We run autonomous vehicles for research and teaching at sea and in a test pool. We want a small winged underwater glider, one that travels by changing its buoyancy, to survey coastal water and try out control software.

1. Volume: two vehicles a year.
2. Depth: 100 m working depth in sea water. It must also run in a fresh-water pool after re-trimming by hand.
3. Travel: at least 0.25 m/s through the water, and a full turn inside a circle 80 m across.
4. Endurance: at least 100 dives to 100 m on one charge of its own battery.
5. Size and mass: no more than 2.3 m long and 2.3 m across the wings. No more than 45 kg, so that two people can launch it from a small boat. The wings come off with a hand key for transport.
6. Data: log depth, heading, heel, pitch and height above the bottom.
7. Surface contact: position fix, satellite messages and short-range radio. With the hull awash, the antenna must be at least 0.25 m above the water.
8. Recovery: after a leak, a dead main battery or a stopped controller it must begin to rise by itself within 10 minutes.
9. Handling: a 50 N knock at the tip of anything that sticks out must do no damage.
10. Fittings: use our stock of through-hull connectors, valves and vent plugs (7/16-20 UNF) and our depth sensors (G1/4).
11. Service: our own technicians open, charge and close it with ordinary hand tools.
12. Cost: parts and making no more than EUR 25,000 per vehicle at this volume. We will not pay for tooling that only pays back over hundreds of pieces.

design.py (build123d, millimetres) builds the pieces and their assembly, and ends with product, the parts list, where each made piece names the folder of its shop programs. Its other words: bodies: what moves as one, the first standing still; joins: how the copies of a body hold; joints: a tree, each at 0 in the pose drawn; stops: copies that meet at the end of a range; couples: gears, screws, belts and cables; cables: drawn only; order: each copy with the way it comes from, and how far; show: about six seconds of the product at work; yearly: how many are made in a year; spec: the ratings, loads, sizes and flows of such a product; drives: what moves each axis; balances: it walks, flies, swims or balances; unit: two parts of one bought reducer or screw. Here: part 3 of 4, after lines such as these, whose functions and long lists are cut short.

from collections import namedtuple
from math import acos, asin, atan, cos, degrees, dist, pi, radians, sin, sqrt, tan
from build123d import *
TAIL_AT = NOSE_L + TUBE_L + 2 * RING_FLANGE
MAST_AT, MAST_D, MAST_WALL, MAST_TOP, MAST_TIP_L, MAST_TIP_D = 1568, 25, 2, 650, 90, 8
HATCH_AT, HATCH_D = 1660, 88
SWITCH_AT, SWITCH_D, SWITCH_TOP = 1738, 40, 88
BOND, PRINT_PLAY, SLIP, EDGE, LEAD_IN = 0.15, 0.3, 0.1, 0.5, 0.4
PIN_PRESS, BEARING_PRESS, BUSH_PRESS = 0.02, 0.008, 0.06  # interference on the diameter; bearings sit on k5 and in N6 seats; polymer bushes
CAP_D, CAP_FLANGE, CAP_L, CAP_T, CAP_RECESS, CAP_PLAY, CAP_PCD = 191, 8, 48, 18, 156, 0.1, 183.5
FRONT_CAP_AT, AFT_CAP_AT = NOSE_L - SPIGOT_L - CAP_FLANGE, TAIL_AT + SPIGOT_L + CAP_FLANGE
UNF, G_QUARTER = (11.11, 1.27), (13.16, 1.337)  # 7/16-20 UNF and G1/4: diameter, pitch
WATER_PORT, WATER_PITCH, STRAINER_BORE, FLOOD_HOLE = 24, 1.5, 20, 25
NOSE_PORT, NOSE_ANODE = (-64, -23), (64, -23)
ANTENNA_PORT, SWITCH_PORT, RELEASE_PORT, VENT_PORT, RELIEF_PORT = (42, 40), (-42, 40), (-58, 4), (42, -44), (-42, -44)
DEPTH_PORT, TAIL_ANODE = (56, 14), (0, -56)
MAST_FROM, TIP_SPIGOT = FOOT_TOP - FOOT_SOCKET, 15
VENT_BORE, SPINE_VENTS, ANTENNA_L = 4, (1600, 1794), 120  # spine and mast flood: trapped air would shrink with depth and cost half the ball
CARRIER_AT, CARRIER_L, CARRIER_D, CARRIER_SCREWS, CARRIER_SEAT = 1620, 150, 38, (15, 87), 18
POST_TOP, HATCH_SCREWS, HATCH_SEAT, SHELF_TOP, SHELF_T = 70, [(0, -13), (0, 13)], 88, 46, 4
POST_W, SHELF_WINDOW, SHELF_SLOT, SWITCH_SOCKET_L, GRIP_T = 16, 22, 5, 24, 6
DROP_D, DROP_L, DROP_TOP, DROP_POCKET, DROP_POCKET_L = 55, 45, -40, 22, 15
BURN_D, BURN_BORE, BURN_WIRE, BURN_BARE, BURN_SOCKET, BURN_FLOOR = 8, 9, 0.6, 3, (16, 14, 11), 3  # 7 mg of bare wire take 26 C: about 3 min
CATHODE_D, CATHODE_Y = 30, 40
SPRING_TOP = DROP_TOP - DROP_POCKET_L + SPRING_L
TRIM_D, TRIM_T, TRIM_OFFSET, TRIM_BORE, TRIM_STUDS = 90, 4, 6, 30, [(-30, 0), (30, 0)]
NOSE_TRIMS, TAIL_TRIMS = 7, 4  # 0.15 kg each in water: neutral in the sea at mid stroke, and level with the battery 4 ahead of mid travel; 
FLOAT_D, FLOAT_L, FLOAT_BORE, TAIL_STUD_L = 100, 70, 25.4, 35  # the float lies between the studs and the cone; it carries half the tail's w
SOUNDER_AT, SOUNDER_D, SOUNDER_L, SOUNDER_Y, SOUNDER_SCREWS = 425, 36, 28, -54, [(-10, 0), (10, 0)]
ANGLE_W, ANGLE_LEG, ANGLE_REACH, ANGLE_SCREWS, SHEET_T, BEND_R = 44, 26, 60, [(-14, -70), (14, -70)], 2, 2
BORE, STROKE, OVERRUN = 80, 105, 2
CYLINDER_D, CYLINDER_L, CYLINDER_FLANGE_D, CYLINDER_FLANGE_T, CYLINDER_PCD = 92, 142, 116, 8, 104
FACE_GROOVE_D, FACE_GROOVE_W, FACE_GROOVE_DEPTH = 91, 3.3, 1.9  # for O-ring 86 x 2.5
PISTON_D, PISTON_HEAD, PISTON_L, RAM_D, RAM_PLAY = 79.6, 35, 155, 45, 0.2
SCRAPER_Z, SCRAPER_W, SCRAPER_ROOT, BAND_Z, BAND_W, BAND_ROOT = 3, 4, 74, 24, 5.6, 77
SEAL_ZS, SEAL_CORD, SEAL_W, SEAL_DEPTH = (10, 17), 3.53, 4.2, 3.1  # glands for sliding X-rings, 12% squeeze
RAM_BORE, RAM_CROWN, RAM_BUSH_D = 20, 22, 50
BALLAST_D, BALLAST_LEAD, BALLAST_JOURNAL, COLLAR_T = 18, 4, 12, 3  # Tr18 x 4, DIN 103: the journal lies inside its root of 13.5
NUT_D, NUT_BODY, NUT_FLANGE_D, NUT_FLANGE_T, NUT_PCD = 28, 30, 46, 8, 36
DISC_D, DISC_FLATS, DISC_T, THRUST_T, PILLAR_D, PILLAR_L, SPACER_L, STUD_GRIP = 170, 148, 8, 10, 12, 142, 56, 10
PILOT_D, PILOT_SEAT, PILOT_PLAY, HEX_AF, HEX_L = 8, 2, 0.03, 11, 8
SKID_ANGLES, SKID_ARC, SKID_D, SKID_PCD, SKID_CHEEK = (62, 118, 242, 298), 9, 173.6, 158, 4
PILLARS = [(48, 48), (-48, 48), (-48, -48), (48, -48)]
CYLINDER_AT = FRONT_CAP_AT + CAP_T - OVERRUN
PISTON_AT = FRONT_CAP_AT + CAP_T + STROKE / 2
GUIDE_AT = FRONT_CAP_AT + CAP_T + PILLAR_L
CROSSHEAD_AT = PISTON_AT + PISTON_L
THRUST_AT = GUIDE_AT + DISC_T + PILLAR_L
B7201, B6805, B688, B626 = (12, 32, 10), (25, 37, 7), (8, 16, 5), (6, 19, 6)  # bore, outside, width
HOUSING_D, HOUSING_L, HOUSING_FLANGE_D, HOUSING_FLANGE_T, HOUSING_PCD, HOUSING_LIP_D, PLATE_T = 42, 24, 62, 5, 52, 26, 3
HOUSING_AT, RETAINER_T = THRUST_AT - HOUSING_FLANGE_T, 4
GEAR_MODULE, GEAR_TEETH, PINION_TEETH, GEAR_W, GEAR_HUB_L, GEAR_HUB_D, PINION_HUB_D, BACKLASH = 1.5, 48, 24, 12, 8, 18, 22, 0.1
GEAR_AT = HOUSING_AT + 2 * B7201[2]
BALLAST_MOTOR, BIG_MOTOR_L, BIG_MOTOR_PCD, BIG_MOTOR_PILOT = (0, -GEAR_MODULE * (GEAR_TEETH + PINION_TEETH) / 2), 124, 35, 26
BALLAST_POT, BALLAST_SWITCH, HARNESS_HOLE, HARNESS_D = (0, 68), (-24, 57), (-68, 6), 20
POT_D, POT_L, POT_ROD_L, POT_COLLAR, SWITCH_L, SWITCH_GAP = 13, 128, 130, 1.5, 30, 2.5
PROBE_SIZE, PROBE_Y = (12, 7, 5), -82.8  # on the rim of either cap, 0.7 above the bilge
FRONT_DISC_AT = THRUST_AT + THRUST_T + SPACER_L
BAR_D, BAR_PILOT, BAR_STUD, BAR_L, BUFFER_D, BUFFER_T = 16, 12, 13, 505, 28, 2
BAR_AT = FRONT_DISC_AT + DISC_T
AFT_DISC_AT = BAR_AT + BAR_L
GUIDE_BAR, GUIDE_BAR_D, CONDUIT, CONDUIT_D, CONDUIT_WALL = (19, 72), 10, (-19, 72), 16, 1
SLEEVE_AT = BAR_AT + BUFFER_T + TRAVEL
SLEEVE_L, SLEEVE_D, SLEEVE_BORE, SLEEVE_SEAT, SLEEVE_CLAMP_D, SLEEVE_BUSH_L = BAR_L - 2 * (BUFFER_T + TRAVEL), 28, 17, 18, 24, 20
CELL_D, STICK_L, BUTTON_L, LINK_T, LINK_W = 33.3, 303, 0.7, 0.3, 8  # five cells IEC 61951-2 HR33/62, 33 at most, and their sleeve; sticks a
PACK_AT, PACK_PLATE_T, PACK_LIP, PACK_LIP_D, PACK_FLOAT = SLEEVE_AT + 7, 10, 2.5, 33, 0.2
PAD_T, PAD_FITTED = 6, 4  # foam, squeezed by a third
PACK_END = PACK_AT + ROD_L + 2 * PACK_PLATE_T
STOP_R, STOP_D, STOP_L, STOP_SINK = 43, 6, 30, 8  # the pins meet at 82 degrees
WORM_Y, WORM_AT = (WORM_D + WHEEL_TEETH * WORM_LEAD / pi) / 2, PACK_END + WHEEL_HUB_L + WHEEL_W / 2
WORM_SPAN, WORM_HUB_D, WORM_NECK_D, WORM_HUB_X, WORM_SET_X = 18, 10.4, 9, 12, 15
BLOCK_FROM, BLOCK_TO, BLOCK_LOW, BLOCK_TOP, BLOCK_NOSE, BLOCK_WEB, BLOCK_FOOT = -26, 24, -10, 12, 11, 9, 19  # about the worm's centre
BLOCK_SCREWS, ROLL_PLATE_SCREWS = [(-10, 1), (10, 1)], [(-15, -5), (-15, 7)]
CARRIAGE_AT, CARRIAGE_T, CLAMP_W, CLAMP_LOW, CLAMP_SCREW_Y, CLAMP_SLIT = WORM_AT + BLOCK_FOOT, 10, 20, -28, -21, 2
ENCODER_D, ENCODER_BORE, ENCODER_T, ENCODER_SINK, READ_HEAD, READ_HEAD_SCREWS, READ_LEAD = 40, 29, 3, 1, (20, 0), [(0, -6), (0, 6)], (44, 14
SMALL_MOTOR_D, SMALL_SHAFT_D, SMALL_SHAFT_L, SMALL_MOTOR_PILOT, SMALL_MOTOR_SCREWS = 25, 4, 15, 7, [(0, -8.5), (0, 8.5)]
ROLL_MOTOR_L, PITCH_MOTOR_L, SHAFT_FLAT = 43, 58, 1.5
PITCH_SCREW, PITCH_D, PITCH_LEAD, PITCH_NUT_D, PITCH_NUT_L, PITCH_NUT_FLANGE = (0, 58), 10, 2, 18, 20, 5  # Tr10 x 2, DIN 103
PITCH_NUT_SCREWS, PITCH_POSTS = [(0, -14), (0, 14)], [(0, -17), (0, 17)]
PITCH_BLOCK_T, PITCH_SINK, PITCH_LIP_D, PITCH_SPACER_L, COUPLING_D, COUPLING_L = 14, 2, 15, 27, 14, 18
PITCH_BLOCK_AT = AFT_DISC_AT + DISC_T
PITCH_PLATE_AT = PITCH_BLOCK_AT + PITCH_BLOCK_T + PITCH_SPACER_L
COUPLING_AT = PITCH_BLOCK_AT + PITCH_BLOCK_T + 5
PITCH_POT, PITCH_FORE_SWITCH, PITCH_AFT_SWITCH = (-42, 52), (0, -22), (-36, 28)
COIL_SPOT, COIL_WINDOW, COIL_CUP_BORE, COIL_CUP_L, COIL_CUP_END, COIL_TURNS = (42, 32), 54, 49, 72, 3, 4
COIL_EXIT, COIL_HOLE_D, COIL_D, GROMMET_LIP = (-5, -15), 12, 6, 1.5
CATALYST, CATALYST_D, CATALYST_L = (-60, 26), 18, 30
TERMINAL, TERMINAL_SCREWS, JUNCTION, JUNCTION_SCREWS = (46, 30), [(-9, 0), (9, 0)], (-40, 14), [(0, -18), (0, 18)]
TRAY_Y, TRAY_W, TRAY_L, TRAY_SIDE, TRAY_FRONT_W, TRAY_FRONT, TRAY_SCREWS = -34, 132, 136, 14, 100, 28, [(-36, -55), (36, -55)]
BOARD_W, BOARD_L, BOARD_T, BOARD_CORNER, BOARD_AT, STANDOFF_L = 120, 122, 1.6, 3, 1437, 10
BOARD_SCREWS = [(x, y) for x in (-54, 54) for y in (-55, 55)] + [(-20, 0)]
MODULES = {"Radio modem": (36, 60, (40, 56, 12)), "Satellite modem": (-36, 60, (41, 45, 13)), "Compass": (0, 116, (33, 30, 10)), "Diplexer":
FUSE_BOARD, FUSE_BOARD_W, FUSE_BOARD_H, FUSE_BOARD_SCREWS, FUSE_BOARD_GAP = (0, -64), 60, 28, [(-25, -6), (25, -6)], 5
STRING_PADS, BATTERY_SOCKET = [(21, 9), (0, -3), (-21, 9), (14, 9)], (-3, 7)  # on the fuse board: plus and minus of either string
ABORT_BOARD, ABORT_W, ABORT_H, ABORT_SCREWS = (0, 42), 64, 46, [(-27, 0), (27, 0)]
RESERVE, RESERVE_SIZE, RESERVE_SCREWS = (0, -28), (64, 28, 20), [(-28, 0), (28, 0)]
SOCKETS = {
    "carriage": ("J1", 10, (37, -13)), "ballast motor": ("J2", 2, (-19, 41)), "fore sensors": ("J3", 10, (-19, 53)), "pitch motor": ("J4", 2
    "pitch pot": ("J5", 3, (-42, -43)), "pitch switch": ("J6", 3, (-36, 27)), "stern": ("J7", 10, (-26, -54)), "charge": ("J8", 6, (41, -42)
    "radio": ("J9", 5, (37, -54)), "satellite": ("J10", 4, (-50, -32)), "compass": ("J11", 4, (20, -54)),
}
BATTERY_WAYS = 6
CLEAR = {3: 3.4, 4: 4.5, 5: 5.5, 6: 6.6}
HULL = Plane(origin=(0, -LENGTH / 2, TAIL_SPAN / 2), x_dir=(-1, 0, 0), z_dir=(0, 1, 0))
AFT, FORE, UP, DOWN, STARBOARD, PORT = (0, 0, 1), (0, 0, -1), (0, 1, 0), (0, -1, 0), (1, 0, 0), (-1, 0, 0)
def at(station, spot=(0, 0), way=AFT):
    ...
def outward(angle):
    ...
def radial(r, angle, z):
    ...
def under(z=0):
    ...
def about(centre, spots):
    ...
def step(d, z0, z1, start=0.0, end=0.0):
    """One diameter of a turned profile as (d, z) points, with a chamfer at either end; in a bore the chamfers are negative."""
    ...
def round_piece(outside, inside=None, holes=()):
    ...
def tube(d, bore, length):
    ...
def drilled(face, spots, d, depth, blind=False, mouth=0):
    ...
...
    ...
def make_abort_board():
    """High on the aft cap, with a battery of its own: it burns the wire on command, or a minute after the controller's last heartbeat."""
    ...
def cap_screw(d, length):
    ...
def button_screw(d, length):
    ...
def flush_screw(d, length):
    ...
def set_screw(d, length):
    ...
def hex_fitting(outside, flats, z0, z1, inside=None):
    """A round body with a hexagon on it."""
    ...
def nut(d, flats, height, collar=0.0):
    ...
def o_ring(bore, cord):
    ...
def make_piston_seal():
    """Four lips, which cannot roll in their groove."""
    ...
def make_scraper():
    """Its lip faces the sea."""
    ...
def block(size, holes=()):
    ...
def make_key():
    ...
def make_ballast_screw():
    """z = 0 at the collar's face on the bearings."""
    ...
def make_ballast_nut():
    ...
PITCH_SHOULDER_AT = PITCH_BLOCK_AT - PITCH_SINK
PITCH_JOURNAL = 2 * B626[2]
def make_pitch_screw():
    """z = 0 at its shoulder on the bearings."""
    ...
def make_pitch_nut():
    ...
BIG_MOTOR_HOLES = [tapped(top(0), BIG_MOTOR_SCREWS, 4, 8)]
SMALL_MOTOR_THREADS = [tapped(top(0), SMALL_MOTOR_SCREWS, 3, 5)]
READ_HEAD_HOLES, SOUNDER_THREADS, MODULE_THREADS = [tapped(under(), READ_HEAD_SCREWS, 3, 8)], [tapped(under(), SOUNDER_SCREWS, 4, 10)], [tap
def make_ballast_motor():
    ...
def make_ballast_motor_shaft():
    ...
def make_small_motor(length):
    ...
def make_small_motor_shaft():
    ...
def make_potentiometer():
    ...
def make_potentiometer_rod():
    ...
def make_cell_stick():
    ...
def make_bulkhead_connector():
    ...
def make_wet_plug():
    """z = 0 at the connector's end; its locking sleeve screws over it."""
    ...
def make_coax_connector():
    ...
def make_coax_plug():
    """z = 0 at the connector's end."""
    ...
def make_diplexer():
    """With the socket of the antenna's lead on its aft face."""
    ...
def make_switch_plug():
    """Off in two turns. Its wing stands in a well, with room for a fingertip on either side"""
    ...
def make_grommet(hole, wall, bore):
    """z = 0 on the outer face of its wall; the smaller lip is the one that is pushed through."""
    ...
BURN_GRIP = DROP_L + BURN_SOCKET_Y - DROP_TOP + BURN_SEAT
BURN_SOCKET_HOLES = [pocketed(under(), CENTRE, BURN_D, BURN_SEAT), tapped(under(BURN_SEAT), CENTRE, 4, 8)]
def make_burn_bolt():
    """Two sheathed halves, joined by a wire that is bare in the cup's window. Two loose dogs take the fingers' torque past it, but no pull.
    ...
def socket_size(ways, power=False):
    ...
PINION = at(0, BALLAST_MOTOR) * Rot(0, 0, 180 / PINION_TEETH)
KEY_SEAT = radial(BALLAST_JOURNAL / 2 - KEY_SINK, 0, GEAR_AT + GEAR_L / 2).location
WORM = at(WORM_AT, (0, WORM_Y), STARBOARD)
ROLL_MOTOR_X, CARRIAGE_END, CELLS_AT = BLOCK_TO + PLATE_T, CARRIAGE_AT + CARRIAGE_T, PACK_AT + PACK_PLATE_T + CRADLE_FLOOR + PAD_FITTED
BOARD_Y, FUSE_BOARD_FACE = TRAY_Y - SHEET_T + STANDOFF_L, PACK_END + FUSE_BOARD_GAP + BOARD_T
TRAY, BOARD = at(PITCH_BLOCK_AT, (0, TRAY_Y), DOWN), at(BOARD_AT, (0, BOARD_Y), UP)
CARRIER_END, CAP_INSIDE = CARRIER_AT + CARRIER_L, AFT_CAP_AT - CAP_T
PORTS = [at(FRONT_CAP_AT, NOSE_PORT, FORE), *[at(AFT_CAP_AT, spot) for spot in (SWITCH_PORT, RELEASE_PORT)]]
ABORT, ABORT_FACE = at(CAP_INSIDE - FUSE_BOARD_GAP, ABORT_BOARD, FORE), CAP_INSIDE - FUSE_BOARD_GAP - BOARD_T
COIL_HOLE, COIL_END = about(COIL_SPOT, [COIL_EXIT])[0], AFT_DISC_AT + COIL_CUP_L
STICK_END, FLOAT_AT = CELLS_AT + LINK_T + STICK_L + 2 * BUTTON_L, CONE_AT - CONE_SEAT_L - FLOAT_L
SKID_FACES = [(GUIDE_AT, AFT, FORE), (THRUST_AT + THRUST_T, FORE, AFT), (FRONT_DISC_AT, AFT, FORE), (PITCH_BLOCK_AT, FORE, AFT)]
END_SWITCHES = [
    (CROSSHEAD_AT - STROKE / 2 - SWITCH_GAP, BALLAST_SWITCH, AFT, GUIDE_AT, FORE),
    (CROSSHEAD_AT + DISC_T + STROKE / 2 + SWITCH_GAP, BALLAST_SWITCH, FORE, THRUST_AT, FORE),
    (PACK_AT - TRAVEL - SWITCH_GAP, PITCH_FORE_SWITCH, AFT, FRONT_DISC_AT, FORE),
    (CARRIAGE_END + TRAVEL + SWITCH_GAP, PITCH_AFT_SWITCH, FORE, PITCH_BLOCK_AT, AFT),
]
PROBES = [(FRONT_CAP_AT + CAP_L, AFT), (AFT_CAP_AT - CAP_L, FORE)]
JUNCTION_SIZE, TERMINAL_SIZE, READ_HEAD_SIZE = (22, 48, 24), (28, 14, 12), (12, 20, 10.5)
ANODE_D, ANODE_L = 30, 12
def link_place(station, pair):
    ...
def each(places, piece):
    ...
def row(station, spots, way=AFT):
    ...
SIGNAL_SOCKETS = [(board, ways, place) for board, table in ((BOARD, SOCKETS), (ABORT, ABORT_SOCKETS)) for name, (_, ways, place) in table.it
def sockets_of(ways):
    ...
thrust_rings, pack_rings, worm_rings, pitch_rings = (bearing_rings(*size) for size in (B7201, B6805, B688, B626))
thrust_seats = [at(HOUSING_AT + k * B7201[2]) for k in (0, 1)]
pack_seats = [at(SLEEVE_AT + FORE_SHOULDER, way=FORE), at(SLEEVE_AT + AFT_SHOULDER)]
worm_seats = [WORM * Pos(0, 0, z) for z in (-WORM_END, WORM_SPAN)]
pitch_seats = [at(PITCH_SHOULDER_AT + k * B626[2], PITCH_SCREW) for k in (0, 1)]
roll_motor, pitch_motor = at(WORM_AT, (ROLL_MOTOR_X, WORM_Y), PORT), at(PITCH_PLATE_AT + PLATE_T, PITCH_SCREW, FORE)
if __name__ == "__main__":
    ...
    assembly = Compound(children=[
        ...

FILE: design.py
        at(MAST_AT, (0, MAST_FROM), UP) * make_mast(),  # Mast-1
        at(MAST_AT, (0, MAST_TOP - MAST_TIP_L), UP) * make_mast_tip(),  # Mast tip-1
        at(MAST_AT, (0, MAST_TOP - MAST_TIP_L - TIP_SPIGOT), UP) * round_piece(step(MAST_BORE - 2 * BOND, -ANTENNA_L, 0, 1)),  # Antenna-1
        at(CARRIER_AT) * make_tail_carrier(),  # Tail carrier-1
        *each([at(CARRIER_AT + z, (CARRIER_SEAT, 0), STARBOARD) for z in CARRIER_SCREWS], cap_screw(4, 12)),  # Carrier screw
        *each([at(HATCH_AT + s, (0, POST_TOP), UP) for _, s in HATCH_SCREWS] + [at(HATCH_AT, (-POST_W / 2, CATHODE_Y), PORT)], round_piece(step(5, -6, 0), step(4, -6, 0))),  # Insert M4
        *each(row(CARRIER_END, TRIM_STUDS), round_piece(step(6, -6, 0), step(5, -6, 0))),  # Insert M5
        at(TAIL_AT) * make_hatch(),  # Hatch-1
        *each([at(HATCH_AT + s, (0, HATCH_SEAT), UP) for _, s in HATCH_SCREWS], cap_screw(4, 25)),  # Hatch screw
        at(SWITCH_AT, (0, SHELF_TOP), UP) * hex_fitting(step(12, -12, 0, EDGE) + step(16, 0, SWITCH_SOCKET_L, 0, EDGE), 19, 0, 6),  # Switch socket-1
        at(SWITCH_AT, (0, SHELF_TOP - SHELF_T), DOWN) * nut(12, 18, 6),  # Socket nut-1
        at(SWITCH_AT, (0, SHELF_TOP + SWITCH_SOCKET_L), UP) * make_switch_plug(),  # Switch plug-1
        at(HATCH_AT, (0, DROP_TOP), DOWN) * make_drop_weight(),  # Drop weight-1
        at(HATCH_AT, (0, SPRING_TOP), DOWN) * make_release_spring(),  # Release spring-1
        at(HATCH_AT, (0, DROP_TOP - DROP_L), DOWN) * make_burn_bolt(),  # Burn bolt-1
        at(HATCH_AT, (0, BURN_SOCKET_Y), UP) * block(BURN_SOCKET, BURN_SOCKET_HOLES),  # Burn socket-1
        at(HATCH_AT, (-POST_W / 2, CATHODE_Y), PORT) * make_cathode(),  # Cathode-1
        at(HATCH_AT, (-POST_W / 2 - SHEET_T, CATHODE_Y), PORT) * cap_screw(4, 8),  # Cathode screw-1
        at(FLOAT_AT) * round_piece(step(FLOAT_D, 0, FLOAT_L, 3, 3), step(FLOAT_BORE, 0, FLOAT_L)),  # Float-1
        *each([at(FRONT_CAP_AT - k * TRIM_T, way=FORE) for k in range(NOSE_TRIMS)] + [at(CARRIER_END + k * TRIM_T) for k in range(TAIL_TRIMS)], make_trim_weight()),  # Trim weight
        *each(row(FRONT_CAP_AT + 8, TRIM_STUDS), round_piece(step(5, -50, 0, EDGE, EDGE))),  # Nose stud
        *each(row(FLOAT_AT - SLIP, TRIM_STUDS), round_piece(step(5, -TAIL_STUD_L, 0, EDGE, EDGE))),  # Tail stud
        *each(row(FRONT_CAP_AT - NOSE_TRIMS * TRIM_T, TRIM_STUDS, FORE) + row(CARRIER_END + TAIL_TRIMS * TRIM_T, TRIM_STUDS), nut(5, 8, 4.7, 1.5)),  # Trim nut
        at(FRONT_CAP_AT, (0, SOUNDER_Y + SHEET_T), DOWN) * Rot(0, 0, 180) * make_altimeter_bracket(),  # Altimeter bracket-1
        at(SOUNDER_AT, (0, SOUNDER_Y), DOWN) * round_piece(step(SOUNDER_D, 0, SOUNDER_L, 0, 2), holes=SOUNDER_THREADS),  # Altimeter-1
        *each(row(FRONT_CAP_AT - SHEET_T, ANGLE_SCREWS, FORE) + [at(SOUNDER_AT, (x, SOUNDER_Y + SHEET_T), UP) for x, _ in SOUNDER_SCREWS], cap_screw(4, 10)),  # Altimeter screw
        *each([at(FRONT_CAP_AT, NOSE_ANODE, FORE), at(AFT_CAP_AT, TAIL_ANODE)], round_piece(step(ANODE_D, 0, ANODE_L, 0, 2), step(CLEAR[5], 0, ANODE_L))),  # Anode
        *each([at(FRONT_CAP_AT - ANODE_L, NOSE_ANODE, FORE), at(AFT_CAP_AT + ANODE_L, TAIL_ANODE)], cap_screw(5, 20)),  # Anode screw
        *each(PORTS, make_bulkhead_connector()),  # Bulkhead connector
        *each([port * Pos(0, 0, 28) for port in PORTS], make_wet_plug()),  # Wet plug
        at(AFT_CAP_AT, ANTENNA_PORT) * make_coax_connector(),  # Coax connector-1
        at(AFT_CAP_AT + 22, ANTENNA_PORT) * make_coax_plug(),  # Coax plug-1
        at(FRONT_CAP_AT, way=FORE) * hex_fitting(step(WATER_PORT, -10, 6, EDGE), 25, 0, 6, step(STRAINER_BORE, -10, 6)),  # Strainer-1
        at(AFT_CAP_AT, VENT_PORT) * hex_fitting(step(UNF[0], -12, 0, EDGE) + step(15, 0, 6), 16, 0, 6),  # Vent plug-1
        at(AFT_CAP_AT, RELIEF_PORT) * hex_fitting(step(UNF[0], -12, 0, EDGE) + step(16, 0, 24, 0, 1), 19, 0, 8),  # Relief valve-1
        at(CAP_INSIDE, DEPTH_PORT, FORE) * hex_fitting(step(G_QUARTER[0], -12, 0, EDGE) + step(21, 0, 32, 0, 1), 22, 0, 8),  # Depth sensor-1

        at(CYLINDER_AT) * make_cylinder(),  # Cylinder-1
        at(CYLINDER_AT + FACE_GROOVE_DEPTH / 2) * o_ring(86, 2.5),  # Cylinder O-ring-1
        *each(row(CYLINDER_AT + CYLINDER_FLANGE_T, CYLINDER_SCREWS), cap_screw(5, 16)),  # Cylinder screw
        at(PISTON_AT) * make_piston(),  # Piston-1
        at(PISTON_AT + SCRAPER_Z + 0.1) * make_scraper(),  # Scraper-1
        *each([at(PISTON_AT + z + SEAL_W / 2) for z in SEAL_ZS], make_piston_seal()),  # Piston seal
        at(PISTON_AT + BAND_Z + 0.1) * tube(BORE - 0.06, BAND_ROOT, BAND_W - 0.2),  # Wear band-1
        *each(row(GUIDE_AT - PILLAR_L, PILLARS), make_pillar(*TIE_BAR)),  # Tie bar
        at(GUIDE_AT) * make_guide_plate(),  # Guide plate-1
        at(GUIDE_AT, HARNESS_HOLE, FORE) * make_grommet(HARNESS_D, DISC_T, HARNESS_D - 4),  # Guide grommet-1
        at(GUIDE_AT) * tube(RAM_BUSH_D + BUSH_PRESS, RAM_D, DISC_T),  # Ram bush-1
        *each(row(GUIDE_AT + DISC_T, PILLARS), make_pillar(*GUIDE_ROD)),  # Guide rod
        at(CROSSHEAD_AT) * make_crosshead(),  # Crosshead-1
        *each(row(CROSSHEAD_AT, PILLARS[:2]), tube(PILLAR_D + 2 + BUSH_PRESS, PILLAR_D + RAM_PLAY, DISC_T)),  # Crosshead bush
        at(CROSSHEAD_AT + DISC_T) * make_ballast_nut(),  # Ballast nut-1
        *each(row(CROSSHEAD_AT + DISC_T + NUT_FLANGE_T, NUT_SCREWS), cap_screw(4, 25)),  # Nut screw
        at(HOUSING_AT) * make_ballast_screw(),  # Ballast screw-1
        at(HOUSING_AT - COLLAR_T) * make_thrust_collar(),  # Thrust collar-1

        at(THRUST_AT) * make_thrust_plate(),  # Thrust plate-1
        at(THRUST_AT, HARNESS_HOLE, FORE) * make_grommet(HARNESS_D, THRUST_T, HARNESS_D - 4),  # Thrust grommet-1
        at(HOUSING_AT) * make_thrust_housing(),  # Thrust housing-1
        *each(thrust_seats, thrust_rings[0]),  # Thrust inner ring
        *each(thrust_seats, thrust_rings[1]),  # Thrust outer ring
        at(HOUSING_AT - RETAINER_T) * make_thrust_retainer(),  # Thrust retainer-1
        *each(row(HOUSING_AT - RETAINER_T, HOUSING_SCREWS, FORE), cap_screw(4, 16)),  # Housing screw
        at(GEAR_AT) * make_gear(),  # Gear-1
        PINION * Pos(0, 0, GEAR_AT) * make_pinion(),  # Pinion-1
        *each([at(0) * KEY_SEAT, PINION * KEY_SEAT], make_key()),  # Key
        at(GEAR_AT + GEAR_L) * nut(10, 16, 8.4, 3),  # Gear nut-1
        PINION * radial(BALLAST_JOURNAL / 2 + 5, 180, GEAR_AT + GEAR_HUB_L / 2).location * set_screw(4, 5),  # Pinion set screw-1
        at(THRUST_AT, BALLAST_MOTOR) * make_ballast_motor(),  # Ballast motor-1
        PINION * Pos(0, 0, THRUST_AT) * make_ballast_motor_shaft(),  # Ballast motor shaft-1
        *each(row(THRUST_AT + THRUST_T, about(BALLAST_MOTOR, BIG_MOTOR_SCREWS)), cap_screw(4, 16)),  # Ballast motor screw
        *each([at(GUIDE_AT, BALLAST_POT), at(PITCH_BLOCK_AT, PITCH_POT, FORE)], make_potentiometer()),  # Potentiometer
        *each([at(CROSSHEAD_AT, BALLAST_POT), at(CARRIAGE_END, PITCH_POT, FORE)], make_potentiometer_rod()),  # Potentiometer rod
        *each([at(CROSSHEAD_AT + DISC_T, BALLAST_POT), at(CARRIAGE_AT, PITCH_POT, FORE)], nut(4, 7, 3.2, 1.8)),  # Rod nut
        *each([at(s, spot, way) for s, spot, way, _, _ in END_SWITCHES], round_piece(step(8, -SWITCH_L, 0, EDGE, EDGE))),  # End switch
        *each([at(s, spot, way) for _, spot, _, s, way in END_SWITCHES], nut(8, 13, 4)),  # Switch nut
        *each([at(s, (0, PROBE_Y), way) for s, way in PROBES], block(PROBE_SIZE)),  # Leak probe
        *each([at(s, way=inward) * Rot(0, 0, a) for s, inward, _ in SKID_FACES for a in SKID_ANGLES], make_skid()),  # Skid
        *each([at(s, spot, out) * Pos(0, 0, SKID_CHEEK) for s, _, out in SKID_FACES for spot in SKID_SCREWS], cap_screw(3, 10)),  # Skid screw

        *each(row(THRUST_AT + THRUST_T, PILLARS), make_pillar(*FRAME_SPACER)),  # Frame spacer
        at(FRONT_DISC_AT) * make_front_disc(),  # Front disc-1
        *each(row(BAR_AT, PILLARS), cap_screw(6, 16)),  # Frame screw
        at(BAR_AT) * make_centre_bar(),  # Centre bar-1
        at(FRONT_DISC_AT, way=FORE) * nut(10, 16, 8.4, 3),  # Bar nut-1
        at(BAR_AT, GUIDE_BAR) * make_guide_bar(),  # Guide bar-1
        *each([at(FRONT_DISC_AT, GUIDE_BAR, FORE), at(PITCH_BLOCK_AT, GUIDE_BAR)], cap_screw(5, 16)),  # Guide bar screw
        at(FRONT_DISC_AT, CONDUIT) * make_conduit(),  # Conduit-1
        *each([at(BAR_AT), at(AFT_DISC_AT, way=FORE)], tube(BUFFER_D, BAR_D + 1, BUFFER_T)),  # Buffer
        at(FRONT_DISC_AT, JUNCTION, FORE) * block(JUNCTION_SIZE, [drilled(under(), JUNCTION_SCREWS, CLEAR[3], JUNCTION_SIZE[2])]),  # Junction box-1
        *each(row(FRONT_DISC_AT - JUNCTION_SIZE[2], about(JUNCTION, JUNCTION_SCREWS), FORE), cap_screw(3, 30)),  # Junction screw
        at(AFT_DISC_AT) * make_aft_disc(),  # Aft disc-1
        at(AFT_DISC_AT, COIL_SPOT) * make_coil_cup(),  # Coil cup-1
        at(COIL_END, COIL_HOLE) * make_grommet(COIL_HOLE_D, COIL_CUP_END, COIL_D),  # Lead grommet-1
        at(PITCH_BLOCK_AT, CATALYST) * round_piece(step(5, -7, 0, EDGE) + step(CATALYST_D, 0, CATALYST_L, 0, 1)),  # Catalyst-1
        at(PITCH_BLOCK_AT) * make_steady_pin(),  # Steady pin-1
        at(SLEEVE_AT) * make_sleeve(),  # Sleeve-1
        *each([at(SLEEVE_AT), at(SLEEVE_AT + SLEEVE_L, way=FORE)], tube(SLEEVE_SEAT + BUSH_PRESS, BAR_D + SLIP, SLEEVE_BUSH_L)),  # Sleeve bush
        at(CARRIAGE_AT) * make_carriage_plate(),  # Carriage plate-1
        at(CARRIAGE_AT + CARRIAGE_T / 2, (CLAMP_W / 2, CLAMP_SCREW_Y), STARBOARD) * cap_screw(4, 20),  # Clamp screw-1
        at(CARRIAGE_AT, GUIDE_BAR) * tube(GUIDE_BAR_D + 2 + BUSH_PRESS, GUIDE_BAR_D + SLIP, CARRIAGE_T),  # Guide bush-1
        at(CARRIAGE_END, PITCH_SCREW) * make_pitch_nut(),  # Pitch nut-1
        *each(row(CARRIAGE_END + PITCH_NUT_FLANGE, about(PITCH_SCREW, PITCH_NUT_SCREWS)), cap_screw(3, 12)),  # Pitch nut screw
        at(PITCH_SHOULDER_AT, PITCH_SCREW) * make_pitch_screw(),  # Pitch screw-1
        *each(pitch_seats, pitch_rings[0]),  # Pitch inner ring
        *each(pitch_seats, pitch_rings[1]),  # Pitch outer ring
        at(PITCH_SHOULDER_AT + PITCH_JOURNAL, PITCH_SCREW) * nut(6, 10, 5.2, 1.8),  # Journal nut-1
        at(PITCH_BLOCK_AT, PITCH_SCREW) * make_pitch_block(),  # Pitch block-1
        *each(row(PITCH_BLOCK_AT + PITCH_BLOCK_T, about(PITCH_SCREW, PITCH_POSTS)), make_pitch_spacer()),  # Pitch spacer
        at(PITCH_PLATE_AT, PITCH_SCREW) * make_pitch_motor_plate(),  # Pitch motor plate-1
        *each(row(PITCH_PLATE_AT + PLATE_T, about(PITCH_SCREW, PITCH_POSTS)), cap_screw(4, 50)),  # Pitch block screw
        at(COUPLING_AT, PITCH_SCREW) * make_coupling(),  # Coupling-1
        *each([at(COUPLING_AT, PITCH_SCREW) * radial(SHAFT_FLAT + 5, 0, z).location for z in COUPLING_SCREWS], set_screw(3, 5)),  # Coupling set screw
        pitch_motor * make_small_motor(PITCH_MOTOR_L),  # Pitch motor-1
        pitch_motor * Rot(0, 0, 180) * make_small_motor_shaft(),  # Pitch motor shaft-1
        *each([motor * Pos(*spot, PLATE_T) for motor in (pitch_motor, roll_motor) for spot in SMALL_MOTOR_SCREWS], flush_screw(3, 6)),  # Motor screw

        *each([at(PACK_AT + PACK_PLATE_T, way=FORE), at(PACK_END - PACK_PLATE_T)], make_pack_plate()),  # Pack plate
        *each(pack_seats, pack_rings[0]),  # Pack inner ring
        *each(pack_seats, pack_rings[1]),  # Pack outer ring
        at(CELLS_AT - PAD_FITTED) * make_cell_pad(),  # Cell pad-1
        *each([at(PACK_AT + PACK_PLATE_T), at(PACK_END - PACK_PLATE_T, way=FORE)], make_cell_cradle()),  # Cell cradle
        *each(row(CELLS_AT + LINK_T, CELLS), make_cell_stick()),  # Cell stick
        *each([link_place(CELLS_AT, pair) for pair in FORE_LINKS] + [link_place(STICK_END, pair) for pair in AFT_LINKS], make_cell_link()),  # Cell link
        *each(row(STICK_END - BUTTON_L, THERMISTORS), round_piece(step(THERMISTOR_D, 0, 4, 0, EDGE))),  # Thermistor
        *each(row(PACK_AT + PACK_PLATE_T, PACK_RODS), make_pack_rod()),  # Pack rod
        *each(row(PACK_AT, PACK_RODS, FORE) + row(PACK_END, PACK_RODS), cap_screw(4, 16)),  # Pack screw
        at(PACK_END + FUSE_BOARD_GAP, FUSE_BOARD) * make_fuse_board(),  # Fuse board-1
        *each(row(PACK_END, about(FUSE_BOARD, FUSE_BOARD_SCREWS)) + row(CAP_INSIDE, about(ABORT_BOARD, ABORT_SCREWS), FORE), tube(6, 3.2, FUSE_BOARD_GAP)),  # Board spacer
        *each(row(FUSE_BOARD_FACE, about(FUSE_BOARD, FUSE_BOARD_SCREWS)), cap_screw(3, 12)),  # Fuse board screw
        at(FUSE_BOARD_FACE, FUSE_BOARD) * Pos(*BATTERY_SOCKET) * block(socket_size(BATTERY_WAYS, True)),  # Battery socket-1
        at(PACK_END) * make_worm_wheel(),  # Worm wheel-1
        *each(row(PACK_END + WHEEL_L, WHEEL_SCREWS), cap_screw(3, 30)),  # Wheel screw
        at(PACK_END + WHEEL_L - ENCODER_SINK) * tube(ENCODER_D, ENCODER_BORE, ENCODER_T),  # Encoder ring-1
        at(CARRIAGE_AT, READ_HEAD, FORE) * block(READ_HEAD_SIZE, READ_HEAD_HOLES),  # Read head-1
        *each(row(CARRIAGE_END, about(READ_HEAD, READ_HEAD_SCREWS)), cap_screw(3, 16)),  # Read head screw
        *each([at(PACK_END - STOP_SINK, (0, -STOP_R))] + row(CARRIAGE_END, STOP_PINS, FORE), round_piece(step(STOP_D, 0, STOP_L, EDGE, EDGE))),  # Stop pin
        WORM * make_worm_block(),  # Worm block-1
        *each(row(CARRIAGE_END, about((0, WORM_Y), BLOCK_SCREWS)), cap_screw(4, 20)),  # Worm block screw
        WORM * make_worm(),  # Worm-1
        *each(worm_seats, worm_rings[0]),  # Worm inner ring
        *each(worm_seats, worm_rings[1]),  # Worm outer ring
        WORM * Pos(0, 0, WORM_END) * tube(B688[1] - SLIP, 12, BLOCK_TO - WORM_END),  # Shim ring-1
        WORM * radial(SHAFT_FLAT + 4, 0, WORM_SET_X).location * set_screw(3, 4),  # Worm set screw-1
        WORM * Pos(0, 0, BLOCK_TO) * make_roll_motor_plate(),  # Roll motor plate-1
        *each([WORM * Pos(*spot, ROLL_MOTOR_X) for spot in ROLL_PLATE_SCREWS], cap_screw(3, 8)),  # Roll plate screw
        roll_motor * make_small_motor(ROLL_MOTOR_L),  # Roll motor-1
        roll_motor * Rot(0, 0, 180) * make_small_motor_shaft(),  # Roll motor shaft-1
        at(CARRIAGE_END, TERMINAL) * block(TERMINAL_SIZE, [drilled(under(), TERMINAL_SCREWS, CLEAR[3], TERMINAL_SIZE[2])]),  # Terminal block-1
        *each(row(CARRIAGE_END + TERMINAL_SIZE[2], about(TERMINAL, TERMINAL_SCREWS)), cap_screw(3, 20)),  # Terminal screw

        TRAY * make_tray(),  # Tray-1
        *each(row(PITCH_BLOCK_AT + SHEET_T, TRAY_SCREWS), cap_screw(4, 10)),  # Tray screw
        *each([BOARD * Pos(*spot, -STANDOFF_L) for spot in BOARD_SCREWS], tube(STANDOFF_D, 3, STANDOFF_L)),  # Standoff
        BOARD * make_main_board(),  # Main board-1
        *each([BOARD * Pos(*spot, BOARD_T) for spot in BOARD_SCREWS], button_screw(3, 6)),  # Board screw
        *sockets_of(2),  # Two-way socket
        *sockets_of(3),  # Three-way socket
        *sockets_of(4),  # Four-way socket
        *sockets_of(5),  # Five-way socket
        *sockets_of(6),  # Six-way socket
        BOARD * Pos(*SOCKETS["carriage"][2], BOARD_T) * block(socket_size(SOCKETS["carriage"][1], True)),  # Power socket-1
        *sockets_of(10),  # Ten-way socket
        TRAY * Pos(*MODULES["Radio modem"][:2], SHEET_T) * block(MODULES["Radio modem"][2], MODULE_THREADS),  # Radio modem-1
        TRAY * Pos(*MODULES["Satellite modem"][:2], SHEET_T) * block(MODULES["Satellite modem"][2], MODULE_THREADS),  # Satellite modem-1
        TRAY * Pos(*MODULES["Compass"][:2], SHEET_T) * block(MODULES["Compass"][2], MODULE_THREADS),  # Compass-1
        TRAY * Pos(*MODULES["Diplexer"][:2], SHEET_T) * make_diplexer(),  # Diplexer-1
        *each([at(PITCH_BLOCK_AT + s, (x, TRAY_Y), UP) for x, s in TRAY_MODULE_HOLES], button_screw(3, 6)),  # Module screw
        ABORT * make_abort_board(),  # Abort board-1
        *each(row(ABORT_FACE, about(ABORT_BOARD, ABORT_SCREWS), FORE), cap_screw(3, 12)),  # Abort board screw
        at(CAP_INSIDE, RESERVE, FORE) * block(RESERVE_SIZE, [drilled(under(), RESERVE_SCREWS, CLEAR[3], RESERVE_SIZE[2])]),  # Reserve battery-1
        *each(row(CAP_INSIDE - RESERVE_SIZE[2], about(RESERVE, RESERVE_SCREWS), FORE), cap_screw(3, 25)),  # Reserve screw
    ])


# ================ The product
def point(x, y, station):
    return [round(v, 3) for v in HULL.from_local_coords((x, y, station))]


def heading(way):
    return [round(v, 4) for v in (HULL.from_local_coords(way) - HULL.origin).normalized()]


def many(name, first, last=None):
    """Names of copies: 1 to first, or first to last."""
    return [f"{name}-{k}" for k in (range(first, last + 1) if last else range(1, first + 1))]


def one(*names):
    return [name if name[-1].isdigit() and "-" in name[-3:] or name[0] == "@" else f"{name}-1" for name in names]


def put(copies, way=None, travel=40, **more):
    copies = one(copies) if isinstance(copies, str) else one(*copies)
    return {"put": copies, **({"from": heading(way), "travel": travel} if way else {}), **more}


def group(name, *steps):
    return {"group": name, "steps": list(steps)}


def bearing(name, k):
    return [f"{name} inner ring-{k}", f"{name} outer ring-{k}"]


def made(material, finish, *names, **more):
    return {name: {"folder": name.lower().replace(" ", "_"), "material": material, "finish": finish, **more} for name in names}


def standard(size, *names):
    return {name: {"bought": size, "finish": "stainless steel"} for name in names}


def bought(name, finish, material, grams, *threads):
    return {"bought": name, "finish": finish, "material": material, "grams": grams, **({"threads": list(threads)} if threads else {})}


def male(d, pitch, z0, z1):
    return {"male": True, "d": d, "pitch": pitch, "from": [0, 0, z0], "to": [0, 0, z1]}


def female(d, pitch, z0, z1):
    return {**male(d, pitch, z0, z1), "male": False}


def threads_of(table):
    return [{"male": False, "d": h.d, "pitch": h.pitch, "from": list(h.face.from_local_coords(spot)), "to": list(h.face.from_local_coords((*spot, -h.depth)))}
            for h in table if h.kind == "tap" for spot in h.spots]


ALLOY, SHEET, STAINLESS, LAMINATE = "aluminium 6061-T6", "aluminium 5052-H32", "stainless steel 316", "phenolic laminate"
YELLOW, ORANGE, OLIVE, BLACK, HARD_COAT = "#f5d928", "#f0a81c", "#756526", "black anodised aluminium", "dark grey anodised aluminium"
BALLAST_SET, PITCH_SET = "lead screw Tr18x4 with bronze flange nut, ends machined", "lead screw Tr10x2 with bronze flange nut, ends machined"
BALLAST_GEARMOTOR, PITCH_GEARMOTOR, ROLL_GEARMOTOR = "DC gear motor 42 mm 24 V 60 W 100:1", "DC gear motor 25 mm 24 V 10 W 20:1", "DC gear motor 25 mm 24 V 5 W 84:1"
POT, THRUST_BEARING, SEAL_THREAD = "linear potentiometer 5 kOhm, stroke 110", "angular contact ball bearing 7201 B", (15.5, 1.41)

# Screws, nuts and studs are A4; those without a lock nut are fitted with medium threadlocker, which is not listed as a join
pieces = {
    **made(LAMINATE, f"{OLIVE} paint", "Pressure tube"),
    **made(LAMINATE, f"{YELLOW} paint", "Wing", "Tail blade"),
    **made(LAMINATE, f"{ORANGE} paint", "Mast"),
    **made("HDPE", f"{YELLOW} plastic", "Nose fairing"),
    **made("PA12", f"{YELLOW} paint", "Tail fairing", "Tail cone", "Starboard root", "Port root"),
    **made("PA12", f"{ORANGE} paint", "Mast tip"),
    **made("PA12", "#34322f paint", "Hatch"),
    **made("PA12", "white plastic", "Tail carrier", "Cell cradle", "Skid", "Coil cup"),
    **made(ALLOY, BLACK, "End ring", "Mast foot"),
    **made(ALLOY, HARD_COAT, "Front cap", "Aft cap", "Cylinder", "Piston", "Stern bracket", "Spine"),
    **made(ALLOY, "aluminium", "Guide plate", "Thrust plate", "Crosshead", "Thrust housing", "Thrust retainer", "Front disc", "Aft disc", "Conduit", "Steady pin", "Sleeve",
           "Carriage plate", "Pitch block", "Pitch spacer", "Pitch motor plate", "Pack plate", "Pack rod", "Worm block", "Roll motor plate"),
    **made("aluminium 7075-T6", "aluminium", "Tie bar", "Frame spacer"),  # a stud's relief yields at 8 kN, and carries 2.1 at most
    **made(SHEET, "aluminium", "Tray"),
    **made(STAINLESS, "stainless steel", "Drop weight", "Trim weight", "Altimeter bracket", "Cathode"),
    **made("stainless steel 303", "stainless steel", "Guide rod", "Centre bar", "Guide bar", "Thrust collar", "Coupling", "Worm"),
    **made("stainless steel 304", "stainless steel", "Release spring"),
    **made("steel C45", "blackened steel", "Gear", "Pinion"),
    **made("phosphor bronze", "bronze", "Worm wheel"),
    **made("nickel silver", "nickel", "Cell link", flexible=True),
    **made("foam", "black foam", "Cell pad"),
    **made("FR4", "green", "Main board", "Fuse board", "Abort board"),
    **standard("ISO4762 M3x8", "Roll plate screw"), **standard("ISO4762 M3x10", "Skid screw"), **standard("ISO4762 M3x12", "Pitch nut screw", "Fuse board screw", "Abort board screw"),
    **standard("ISO4762 M3x16", "Read head screw"), **standard("ISO4762 M3x20", "Terminal screw"), **standard("ISO4762 M3x30", "Junction screw", "Wheel screw"),
    **standard("ISO4762 M3x25", "Reserve screw"), **standard("ISO4762 M4x8", "Cathode screw"), **standard("ISO4762 M4x10", "Altimeter screw", "Tray screw"), **standard("ISO4762 M4x12", "Carrier screw"),
    **standard("ISO4762 M4x16", "Cap screw", "Housing screw", "Ballast motor screw", "Pack screw", "Foot screw"),
    **standard("ISO4762 M4x20", "Cone screw", "Clamp screw", "Worm block screw"), **standard("ISO4762 M4x25", "Hatch screw", "Nut screw"), **standard("ISO4762 M4x50", "Pitch block screw"),
    **standard("ISO4762 M5x16", "Cylinder screw", "Guide bar screw"), **standard("ISO4762 M5x20", "Anode screw"), **standard("ISO4762 M5x40", "Bracket screw"),
    **standard("ISO4762 M6x16", "Frame screw"), **standard("ISO7380 M3x6", "Board screw", "Module screw"), **standard("ISO7380 M4x12", "Wing screw"),
    **standard("ISO10642 M3x6", "Motor screw"), **standard("ISO10642 M4x8", "Fairing screw"),
    **standard("ISO4026 M3x4", "Worm set screw"), **standard("ISO4026 M3x5", "Coupling set screw"), **standard("ISO4026 M4x5", "Pinion set screw"),
    **standard("ISO10511 M4", "Rod nut"), **standard("ISO7040 M5", "Trim nut"), **standard("ISO7040 M6", "Journal nut"), **standard("ISO4035 M8x1", "Switch nut"),
    **standard("ISO10511 M10x1", "Gear nut", "Bar nut"), **standard("ISO4035 M12x1", "Socket nut"), **standard("ROD M5x50", "Nose stud"), **standard("ROD M5x35", "Tail stud"),
    **standard("ISO2338 6x30", "Stop pin"), **standard("ISO2338 3x10", "Dowel", "Root dowel"), **standard("STANDOFF M3x10", "Standoff"),
    **standard("BEARING 6805", "Pack inner ring", "Pack outer ring"), **standard("BEARING 688", "Worm inner ring", "Worm outer ring"), **standard("BEARING 626", "Pitch inner ring", "Pitch outer ring"),
    "Insert M4": {"bought": "INSERT M4x6"}, "Insert M5": {"bought": "INSERT M5x6"},
    "Hull O-ring": {"bought": "ORING 168x3.5", "material": "rubber NBR"},
    "Cylinder O-ring": {"bought": "ORING 86x2.5", "material": "rubber NBR"},
    "Piston seal": bought("X-ring seal 72.6x3.53", "black rubber", "rubber NBR", 3),
    "Scraper": bought("piston scraper seal 80x74x4, polyurethane", "blue rubber", "TPU", 3),
    "Strainer": bought("screw-in strainer M24x1.5, 0.15 mm mesh", "black plastic", "acetal (POM)", 5, male(WATER_PORT, WATER_PITCH, 0, -10)),
    "Float": bought("rigid PVC net float 100x70, bore 25.4, rated 400 m", "white plastic", "PVC", 100),
    "Thrust inner ring": bought(THRUST_BEARING, "steel", "bearing steel 100Cr6", 12),
    "Thrust outer ring": bought(THRUST_BEARING, "steel", "bearing steel 100Cr6", 25),
    "Wear band": {**bought("split PTFE guide band 5.4x1.5 for 80 bore", "brown plastic", "PTFE", 5), "flexible": True},
    "Ram bush": bought("polymer plain bush 45x50x8", "dark grey plastic", "acetal (POM)", 4),
    "Crosshead bush": bought("polymer plain bush 12x14x8", "dark grey plastic", "acetal (POM)", 0.5),
    "Sleeve bush": bought("polymer plain bush 16x18x20", "dark grey plastic", "acetal (POM)", 1.5),
    "Guide bush": bought("polymer plain bush 10x12x10", "dark grey plastic", "acetal (POM)", 0.5),
    "Buffer": bought("rubber washer 17x28x2", "black rubber", "rubber NBR", 1.5),
    "Vent grommet": bought("rubber grommet, 12 mm hole, 4.5 mm wall", "black rubber", "rubber EPDM", 0.8),
    "Guide grommet": bought("split rubber grommet, 20 mm hole, 8 mm wall", "black rubber", "rubber EPDM", 2),
    "Thrust grommet": bought("split rubber grommet, 20 mm hole, 10 mm wall", "black rubber", "rubber EPDM", 2.3),
    "Lead grommet": bought("strain-relief grommet for 6 mm cable, 12 mm hole, 3 mm wall", "black rubber", "rubber EPDM", 0.8),
    "Shim ring": bought("shim ring DIN 988 12x16x1", "steel", "spring steel", 0.7),
    "Board spacer": bought("nylon spacer 3.2x6x5", "white plastic", "PA6", 0.1),
    "Key": bought("parallel key DIN 6885 A 4x4x12", "steel", "steel C45", 1.4),
    "Ballast screw": bought(BALLAST_SET, "steel", "steel C45", 290, male(10, 1, 2 * B7201[2] + GEAR_L - 1, 2 * B7201[2] + GEAR_L + BAR_STUD)),
    "Ballast nut": bought(BALLAST_SET, "bronze", "phosphor bronze", 185),
    "Pitch screw": bought(PITCH_SET, "steel", "steel C45", 80, male(6, 1, PITCH_JOURNAL, PITCH_JOURNAL + 8)),
    "Pitch nut": bought(PITCH_SET, "bronze", "phosphor bronze", 48),
    "Ballast motor": bought(BALLAST_GEARMOTOR, "blackened steel", "steel C45", 760, *threads_of(BIG_MOTOR_HOLES)),
    "Ballast motor shaft": bought(BALLAST_GEARMOTOR, "steel", "steel C45", 40),
    "Pitch motor": bought(PITCH_GEARMOTOR, "steel", "steel C45", 105, *threads_of(SMALL_MOTOR_THREADS)),
    "Pitch motor shaft": bought(PITCH_GEARMOTOR, "steel", "steel C45", 2),
    "Roll motor": bought(ROLL_GEARMOTOR, "steel", "steel C45", 75, *threads_of(SMALL_MOTOR_THREADS)),
    "Roll motor shaft": bought(ROLL_GEARMOTOR, "steel", "steel C45", 2),
    "Potentiometer": bought(POT, BLACK, ALLOY, 45, male(10, 1, 0, DISC_T)),
    "Potentiometer rod": bought(POT, "stainless steel", STAINLESS, 14, male(4, 0.7, 0, 16)),
    "End switch": bought("inductive proximity sensor M8x1, 4 mm on aluminium (factor 1), 12 V", "nickel", "brass C360", 10, male(8, 1, 0, -SWITCH_L)),
    "Encoder ring": bought("magnetic encoder ring 29x40x3", "dark grey plastic", "PA6", 8),
    "Read head": bought("absolute encoder read head 5 V, analogue output", "black plastic", "PA6", 5, *threads_of(READ_HEAD_HOLES)),
    "Leak probe": bought("self-adhesive leak sensor probe with sponge tip", "blue plastic", "ABS", 1),
    "Junction box": bought("passive sensor distribution box, 6 keyed ports", "black plastic", "PA6", 30),
    "Terminal block": bought("plug-in terminal block with cable clamps, 10 ways, 10 A", "green plastic", "PA6", 9),
    "Cell stick": bought("NiMH battery stick, 5 cells HR33/62, 6 V 9 Ah", "#2f7d4a plastic", "steel DC01", 825),
    "Thermistor": bought("NTC thermistor 10 kOhm, insulated", "black plastic", "PA6", 0.3),
    "Catalyst": bought("hydrogen recombiner cartridge, palladium catalyst, M5 stud", "stainless steel", STAINLESS, 20, male(5, 0.8, 0, -7)),
    "Reserve battery": bought("alkaline battery 9 V 6LR61 in a sealed, keyed holder", "black plastic", "ABS", 60),
    "Two-way socket": bought("JST XH 2-way header with keyed plug, 3 A", "white plastic", "PA6", 0.5),
    "Three-way socket": bought("JST XH 3-way header with keyed plug, 3 A", "white plastic", "PA6", 0.7),
    "Four-way socket": bought("JST XH 4-way header with keyed plug, 3 A", "white plastic", "PA6", 0.9),
    "Five-way socket": bought("JST XH 5-way header with keyed plug, 3 A", "white plastic", "PA6", 1.1),
    "Ten-way socket": bought("JST XH 10-way header with keyed plug, 3 A", "white plastic", "PA6", 2),
    "Six-way socket": bought("JST XH 6-way header with keyed plug, 3 A", "white plastic", "PA6", 1.3),
    "Power socket": bought("JST VH 10-way header with keyed plug, 10 A", "white plastic", "PA6", 5),
    "Battery socket": bought("JST VH 6-way header with keyed plug, 10 A", "white plastic", "PA6", 3),
    "Radio modem": bought("UHF radio modem module 12 V 1 W", "aluminium", ALLOY, 45, *threads_of(MODULE_THREADS)),
    "Satellite modem": bought("satellite modem module with GPS receiver 5 V 1 W", "aluminium", ALLOY, 35, *threads_of(MODULE_THREADS)),
    "Compass": bought("tilt-compensated compass sensor module 5 V", "black plastic", "ABS", 12, *threads_of(MODULE_THREADS)),
    "Diplexer": bought("antenna diplexer UHF / L-band, 50 Ohm, 60 dB, SMA", "aluminium", ALLOY, 25, *threads_of(MODULE_THREADS)),
    "Antenna": bought("potted GPS, satellite and UHF antenna", "black plastic", "ABS", 50),
    "Altimeter": bought("echo sounder altimeter sensor 12 V, 300 m", "black plastic", "acetal (POM)", 60, *threads_of(SOUNDER_THREADS)),
    "Depth sensor": bought("pressure sensor 16 bar, G1/4 with seal, 5 V", "stainless steel", STAINLESS, 70, male(*G_QUARTER, 0, -12)),
    "Bulkhead connector": bought("wet-mate bulkhead connector 7/16-20 UNF with O-ring", "stainless steel", STAINLESS, 45, male(*UNF, 0, -CAP_T - 6), male(*SEAL_THREAD, 14, 28)),
    "Wet plug": bought("wet-mate cable plug with locking sleeve", "black plastic", "acetal (POM)", 10, female(*SEAL_THREAD, -14, 0)),
    "Coax connector": bought("50 Ohm coaxial bulkhead connector 7/16-20 UNF with O-ring, 300 m", "stainless steel", STAINLESS, 35, male(*UNF, 0, -CAP_T - 6), male(12, 1, 12, 22)),
    "Coax plug": bought("50 Ohm coaxial cable plug, 14 mm, 300 m", "stainless steel", STAINLESS, 12, female(12, 1, -10, 0)),
    "Switch socket": bought("potted panel socket M12x1 with two magnetic reed switches and 3 wet-mate data contacts", "brass", "brass C360", 35, male(12, 1, 0, -12), male(16, 4, 16, SWITCH_SOCKET_L)),
    "Switch plug": bought("blanking plug with magnet and wing grip, 40 mm", "#34322f plastic", "acetal (POM)", 14, female(16, 4, -8, 0)),
    "Vent plug": bought("vent plug 7/16-20 UNF with O-ring", "stainless steel", STAINLESS, 20, male(*UNF, 0, -12)),
    "Relief valve": bought("relief valve 0.34 bar, 7/16-20 UNF with O-ring", "stainless steel", STAINLESS, 45, male(*UNF, 0, -12)),
    "Burn bolt": bought("sheathed burn-wire release bolt M4, 0.6 mm hard-drawn wire, thumb head", "black plastic", STAINLESS, 14, male(4, 0.7, -BURN_GRIP, -BURN_GRIP - 7)),

    "Burn socket": bought("potted socket M4 for burn-wire bolt, sealing on its sheath", "black plastic", "PA6", 5, *threads_of(BURN_SOCKET_HOLES)),
    "Anode": bought("zinc anode 30x12", "zinc", "zinc", 57),
}
planned_threads = {
    "Front cap": threads_of([*FRONT_CAP_HOLES, WATER_THREAD]),
    "Centre bar": [male(*BAR_THREAD, BAR_RELIEF[1], -DISC_T - BAR_STUD), male(*BAR_THREAD, BAR_L - BAR_RELIEF[1], BAR_L + DISC_T + BAR_STUD)],
    "Steady pin": threads_of(STEADY_HOLES),
    **{name: [male(6, 1, -plate - PILOT_SEAT - 1, -plate - STUD_GRIP), *threads_of(pillar_holes(length))] for name, (length, plate) in (("Tie bar", TIE_BAR), ("Guide rod", GUIDE_ROD), ("Frame spacer", FRAME_SPACER))},
}
for piece_name, threads in planned_threads.items():
    pieces[piece_name]["threads"] = threads

SOCKET_PIECES = {2: "Two-way socket", 3: "Three-way socket", 4: "Four-way socket", 5: "Five-way socket", 6: "Six-way socket", 10: "Ten-way socket"}


def socket_copies(board):
    return [f"{name}-{k}" for ways, name in SOCKET_PIECES.items() for k, on in enumerate((on for on, n, _ in SIGNAL_SOCKETS if n == ways), 1) if on is board]


def skids(disc):
    """The steps that put on the skids of the disc with this number."""
    _, inward, out = SKID_FACES[disc - 1]
    first = len(SKID_ANGLES) * (disc - 1) + 1
    return [*[put(f"Skid-{k}", outward(a if inward == AFT else 180 - a), 15) for k, a in enumerate(SKID_ANGLES, first)], put(many("Skid screw", first, first + len(SKID_ANGLES) - 1), out, 15)]


main_sockets = socket_copies(BOARD) + one("Power socket")

bodies = {
    "hull": ["Pressure tube-1"],
    "piston": one("Piston", "Scraper", "Piston seal", "Piston seal-2", "Wear band", "Crosshead", "Ballast nut", "Potentiometer rod", "Rod nut") + many("Crosshead bush", 2) + many("Nut screw", 4),
    "ballast screw": one("Ballast screw", "Thrust collar", "Gear", "Key", "Gear nut") + many("Thrust inner ring", 2),
    "ballast pinion": one("Ballast motor shaft", "Pinion", "Key-2", "Pinion set screw"),
    "pitch screw": one("Pitch screw", "Journal nut", "Coupling", "Pitch motor shaft") + many("Pitch inner ring", 2) + many("Coupling set screw", 2),
    "carriage": one("Sleeve", "Carriage plate", "Clamp screw", "Guide bush", "Pitch nut", "Worm block", "Shim ring", "Roll motor plate", "Roll motor", "Read head", "Terminal block", "Potentiometer rod-2", "Rod nut-2")
    + many("Stop pin", 2, 3) + many("Motor screw", 3, 4)
    + [copy for name in ("Sleeve bush", "Pack inner ring", "Pitch nut screw", "Worm block screw", "Worm outer ring", "Roll plate screw", "Read head screw", "Terminal screw") for copy in many(name, 2)],
    "worm": one("Worm", "Worm set screw", "Roll motor shaft") + many("Worm inner ring", 2),
    "battery": one("Worm wheel", "Encoder ring", "Stop pin", "Cell pad", "Fuse board", "Battery socket") + many("Cell stick", 8) + many("Cell link", 6) + many("Pack rod", 4) + many("Pack screw", 8) + many("Wheel screw", 4)
    + [copy for name in ("Pack plate", "Pack outer ring", "Cell cradle", "Thermistor", "Board spacer", "Fuse board screw") for copy in many(name, 2)],
}


def joined(kind, base, *copies):
    return [[copy, *one(base), kind] for copy in one(*copies)]


joins = [
    *joined("glue", "Pressure tube", *many("End ring", 2), "Starboard root", "Port root"),
    *joined("glue", "Starboard root", *many("Root dowel", 2)), *joined("glue", "Port root", *many("Root dowel", 3, 4)),
    *joined("glue", "Tail cone", *many("Tail blade", 4)),
    *joined("glue", "Mast", "Mast foot", "Mast tip", "Antenna"),
    *joined("glue", "Front disc", "Conduit", "Buffer"), *joined("glue", "Aft disc", "Buffer-2", "Coil cup"), *joined("glue", "Worm wheel", "Encoder ring"),
    *joined("glue", "Front cap", "Leak probe"), *joined("glue", "Aft cap", "Leak probe-2"), *joined("glue", "Cell stick", "Thermistor"), *joined("glue", "Cell stick-5", "Thermistor-2"),
    *joined("press", "End ring", *many("Dowel", 2)), *joined("press", "End ring-2", *many("Dowel", 3, 4)),
    *joined("press", "Tail carrier", *many("Insert M4", 3), *many("Insert M5", 2)),  # knurled and set with heat
    *joined("press", "Guide plate", "Ram bush"), *joined("press", "Crosshead", *many("Crosshead bush", 2)),
    *joined("press", "Sleeve", *many("Sleeve bush", 2), *many("Pack inner ring", 2)),
    *joined("press", "Carriage plate", "Guide bush", *many("Stop pin", 2, 3)), *joined("press", "Pack plate-2", "Stop pin"),
    *joined("press", "Worm", *many("Worm inner ring", 2)), *joined("press", "Worm block", *many("Worm outer ring", 2)),
    *joined("press", "Tray", *many("Standoff", len(BOARD_SCREWS))),  # self-clinching
    *joined("clamp", "Sleeve", "Carriage plate"),
    *joined("solder", "Main board", *main_sockets), *joined("solder", "Abort board", *socket_copies(ABORT)), *joined("solder", "Fuse board", "Battery socket"),
    *[[f"Cell link-{n}", f"Cell stick-{k + 1}", "weld"] for n, pair in enumerate(FORE_LINKS + AFT_LINKS, 1) for k in pair],
]

order = [
    group("piston", put("Piston"), put(many("Piston seal", 2), in_place="opened"), put("Scraper", in_place="opened"), put("Wear band", in_place="opened")),
    group("guide", put("Guide plate"), put("Guide grommet", FORE, 15), put("Ram bush", AFT), put(["Potentiometer", "Potentiometer rod"], FORE, 120), put("End switch", FORE), put("Switch nut", FORE),
          *skids(1)),
    group("crosshead", put("Crosshead"), put(many("Crosshead bush", 2), AFT)),
    group("thrust", put("Thrust plate"), *skids(2), put("Thrust grommet", FORE, 15), put("Thrust housing", FORE), put(bearing("Thrust", 2), FORE), put(bearing("Thrust", 1), FORE), put("Thrust retainer", FORE),
          put(many("Housing screw", len(HOUSING_SCREWS)), FORE), put("End switch-2", FORE), put("Switch nut-2", FORE), put("Thrust collar", FORE), put("Ballast screw", FORE, 60), put("Key", STARBOARD, 10), put("Gear", AFT), put("Gear nut", AFT),
          put(["Ballast motor", "Ballast motor shaft"], FORE, 50), put(many("Ballast motor screw", 4), AFT), put("Key-2", outward(180 / PINION_TEETH), 8), put("Pinion", AFT),
          put("Pinion set screw", outward(180 + 180 / PINION_TEETH), 15)),
    group("frame", put("Front disc"), *skids(3), put("Centre bar", AFT), put("Bar nut", FORE), put("Buffer", AFT, 540), put("Guide bar", AFT), put("Guide bar screw", FORE), put("Conduit", AFT),
          put("End switch-3", FORE), put("Switch nut-3", FORE), put("Junction box", FORE), put(many("Junction screw", 2), FORE)),
    group("cells", put("Cell stick"), *[put(f"Cell stick-{k}", AFT, 310) for k in range(2, 9)], put(many("Cell link", 4), FORE, 5), put(many("Cell link", 5, 6), AFT, 5), put(many("Thermistor", 2), AFT, 5)),
    group("fuses", put("Fuse board"), put("Battery socket", AFT)),
    group("worm drive", put("Worm block"), put(bearing("Worm", 1), STARBOARD, 55), put("Worm", STARBOARD, 55), put(bearing("Worm", 2), STARBOARD), put("Shim ring", STARBOARD),
          put("@roll motor", STARBOARD), put(many("Roll plate screw", 2), STARBOARD, 15), put("Worm set screw", FORE, 15)),
    group("carriage plate", put("Carriage plate"), put("Guide bush", AFT), put(many("Stop pin", 2, 3), FORE), put("Read head", FORE), put(many("Read head screw", 2), AFT),
          put("Terminal block", AFT), put(many("Terminal screw", 2), AFT)),
    group("moving mass", put("Sleeve"), put("Sleeve bush", FORE), put("Sleeve bush-2", AFT), put(bearing("Pack", 1), FORE), put("Pack plate", FORE), put("Cell cradle", AFT, 400), put("Cell pad", AFT, 400),
          put(many("Pack rod", 4), AFT), put(many("Pack screw", 4), FORE), put("@cells", AFT, 400), put("Cell cradle-2", AFT, 100), put(bearing("Pack", 2), AFT, 80), put("Pack plate-2", AFT, 80),
          put(many("Pack screw", 5, 8), AFT), put("Stop pin", AFT), put(many("Board spacer", 2), AFT), put("@fuses", AFT), put(many("Fuse board screw", 2), AFT),
          put("Worm wheel", AFT, 70), put(many("Wheel screw", 4), AFT), put("Encoder ring", AFT, 50), put("@carriage plate", AFT, 60), put("Clamp screw", STARBOARD, 25),
          put("@worm drive", UP, 70), put(many("Worm block screw", 2), AFT), put("Pitch nut", AFT), put(many("Pitch nut screw", 2), AFT)),
    group("pitch drive", put("Aft disc"), *skids(4), put("Buffer-2", FORE), put(bearing("Pitch", 1), AFT), put("Pitch screw", FORE), put(bearing("Pitch", 2), AFT), put("Journal nut", AFT), put("Pitch block", AFT),
          put("Coupling", AFT), put(many("Pitch spacer", 2), AFT), put("@pitch motor", AFT), put(many("Pitch block screw", 2), AFT, 60), put(many("Coupling set screw", 2), STARBOARD, 15),
          put(["Potentiometer-2", "Potentiometer rod-2"], AFT, 110), put("End switch-4", AFT), put("Switch nut-4", AFT), put("Catalyst", AFT), put("Coil cup", AFT), put("Lead grommet", AFT, 15)),
    group("board", put("Main board"), put(main_sockets, UP, 10)),
    group("abort", put("Abort board"), put(socket_copies(ABORT), FORE, 10)),
    group("electronics", put("Tray"), put(many("Standoff", len(BOARD_SCREWS)), DOWN, 15), put(list(MODULES), DOWN), put(many("Module screw", len(TRAY_MODULE_HOLES)), UP), put("@board", UP),
          put(many("Board screw", len(BOARD_SCREWS)), UP)),
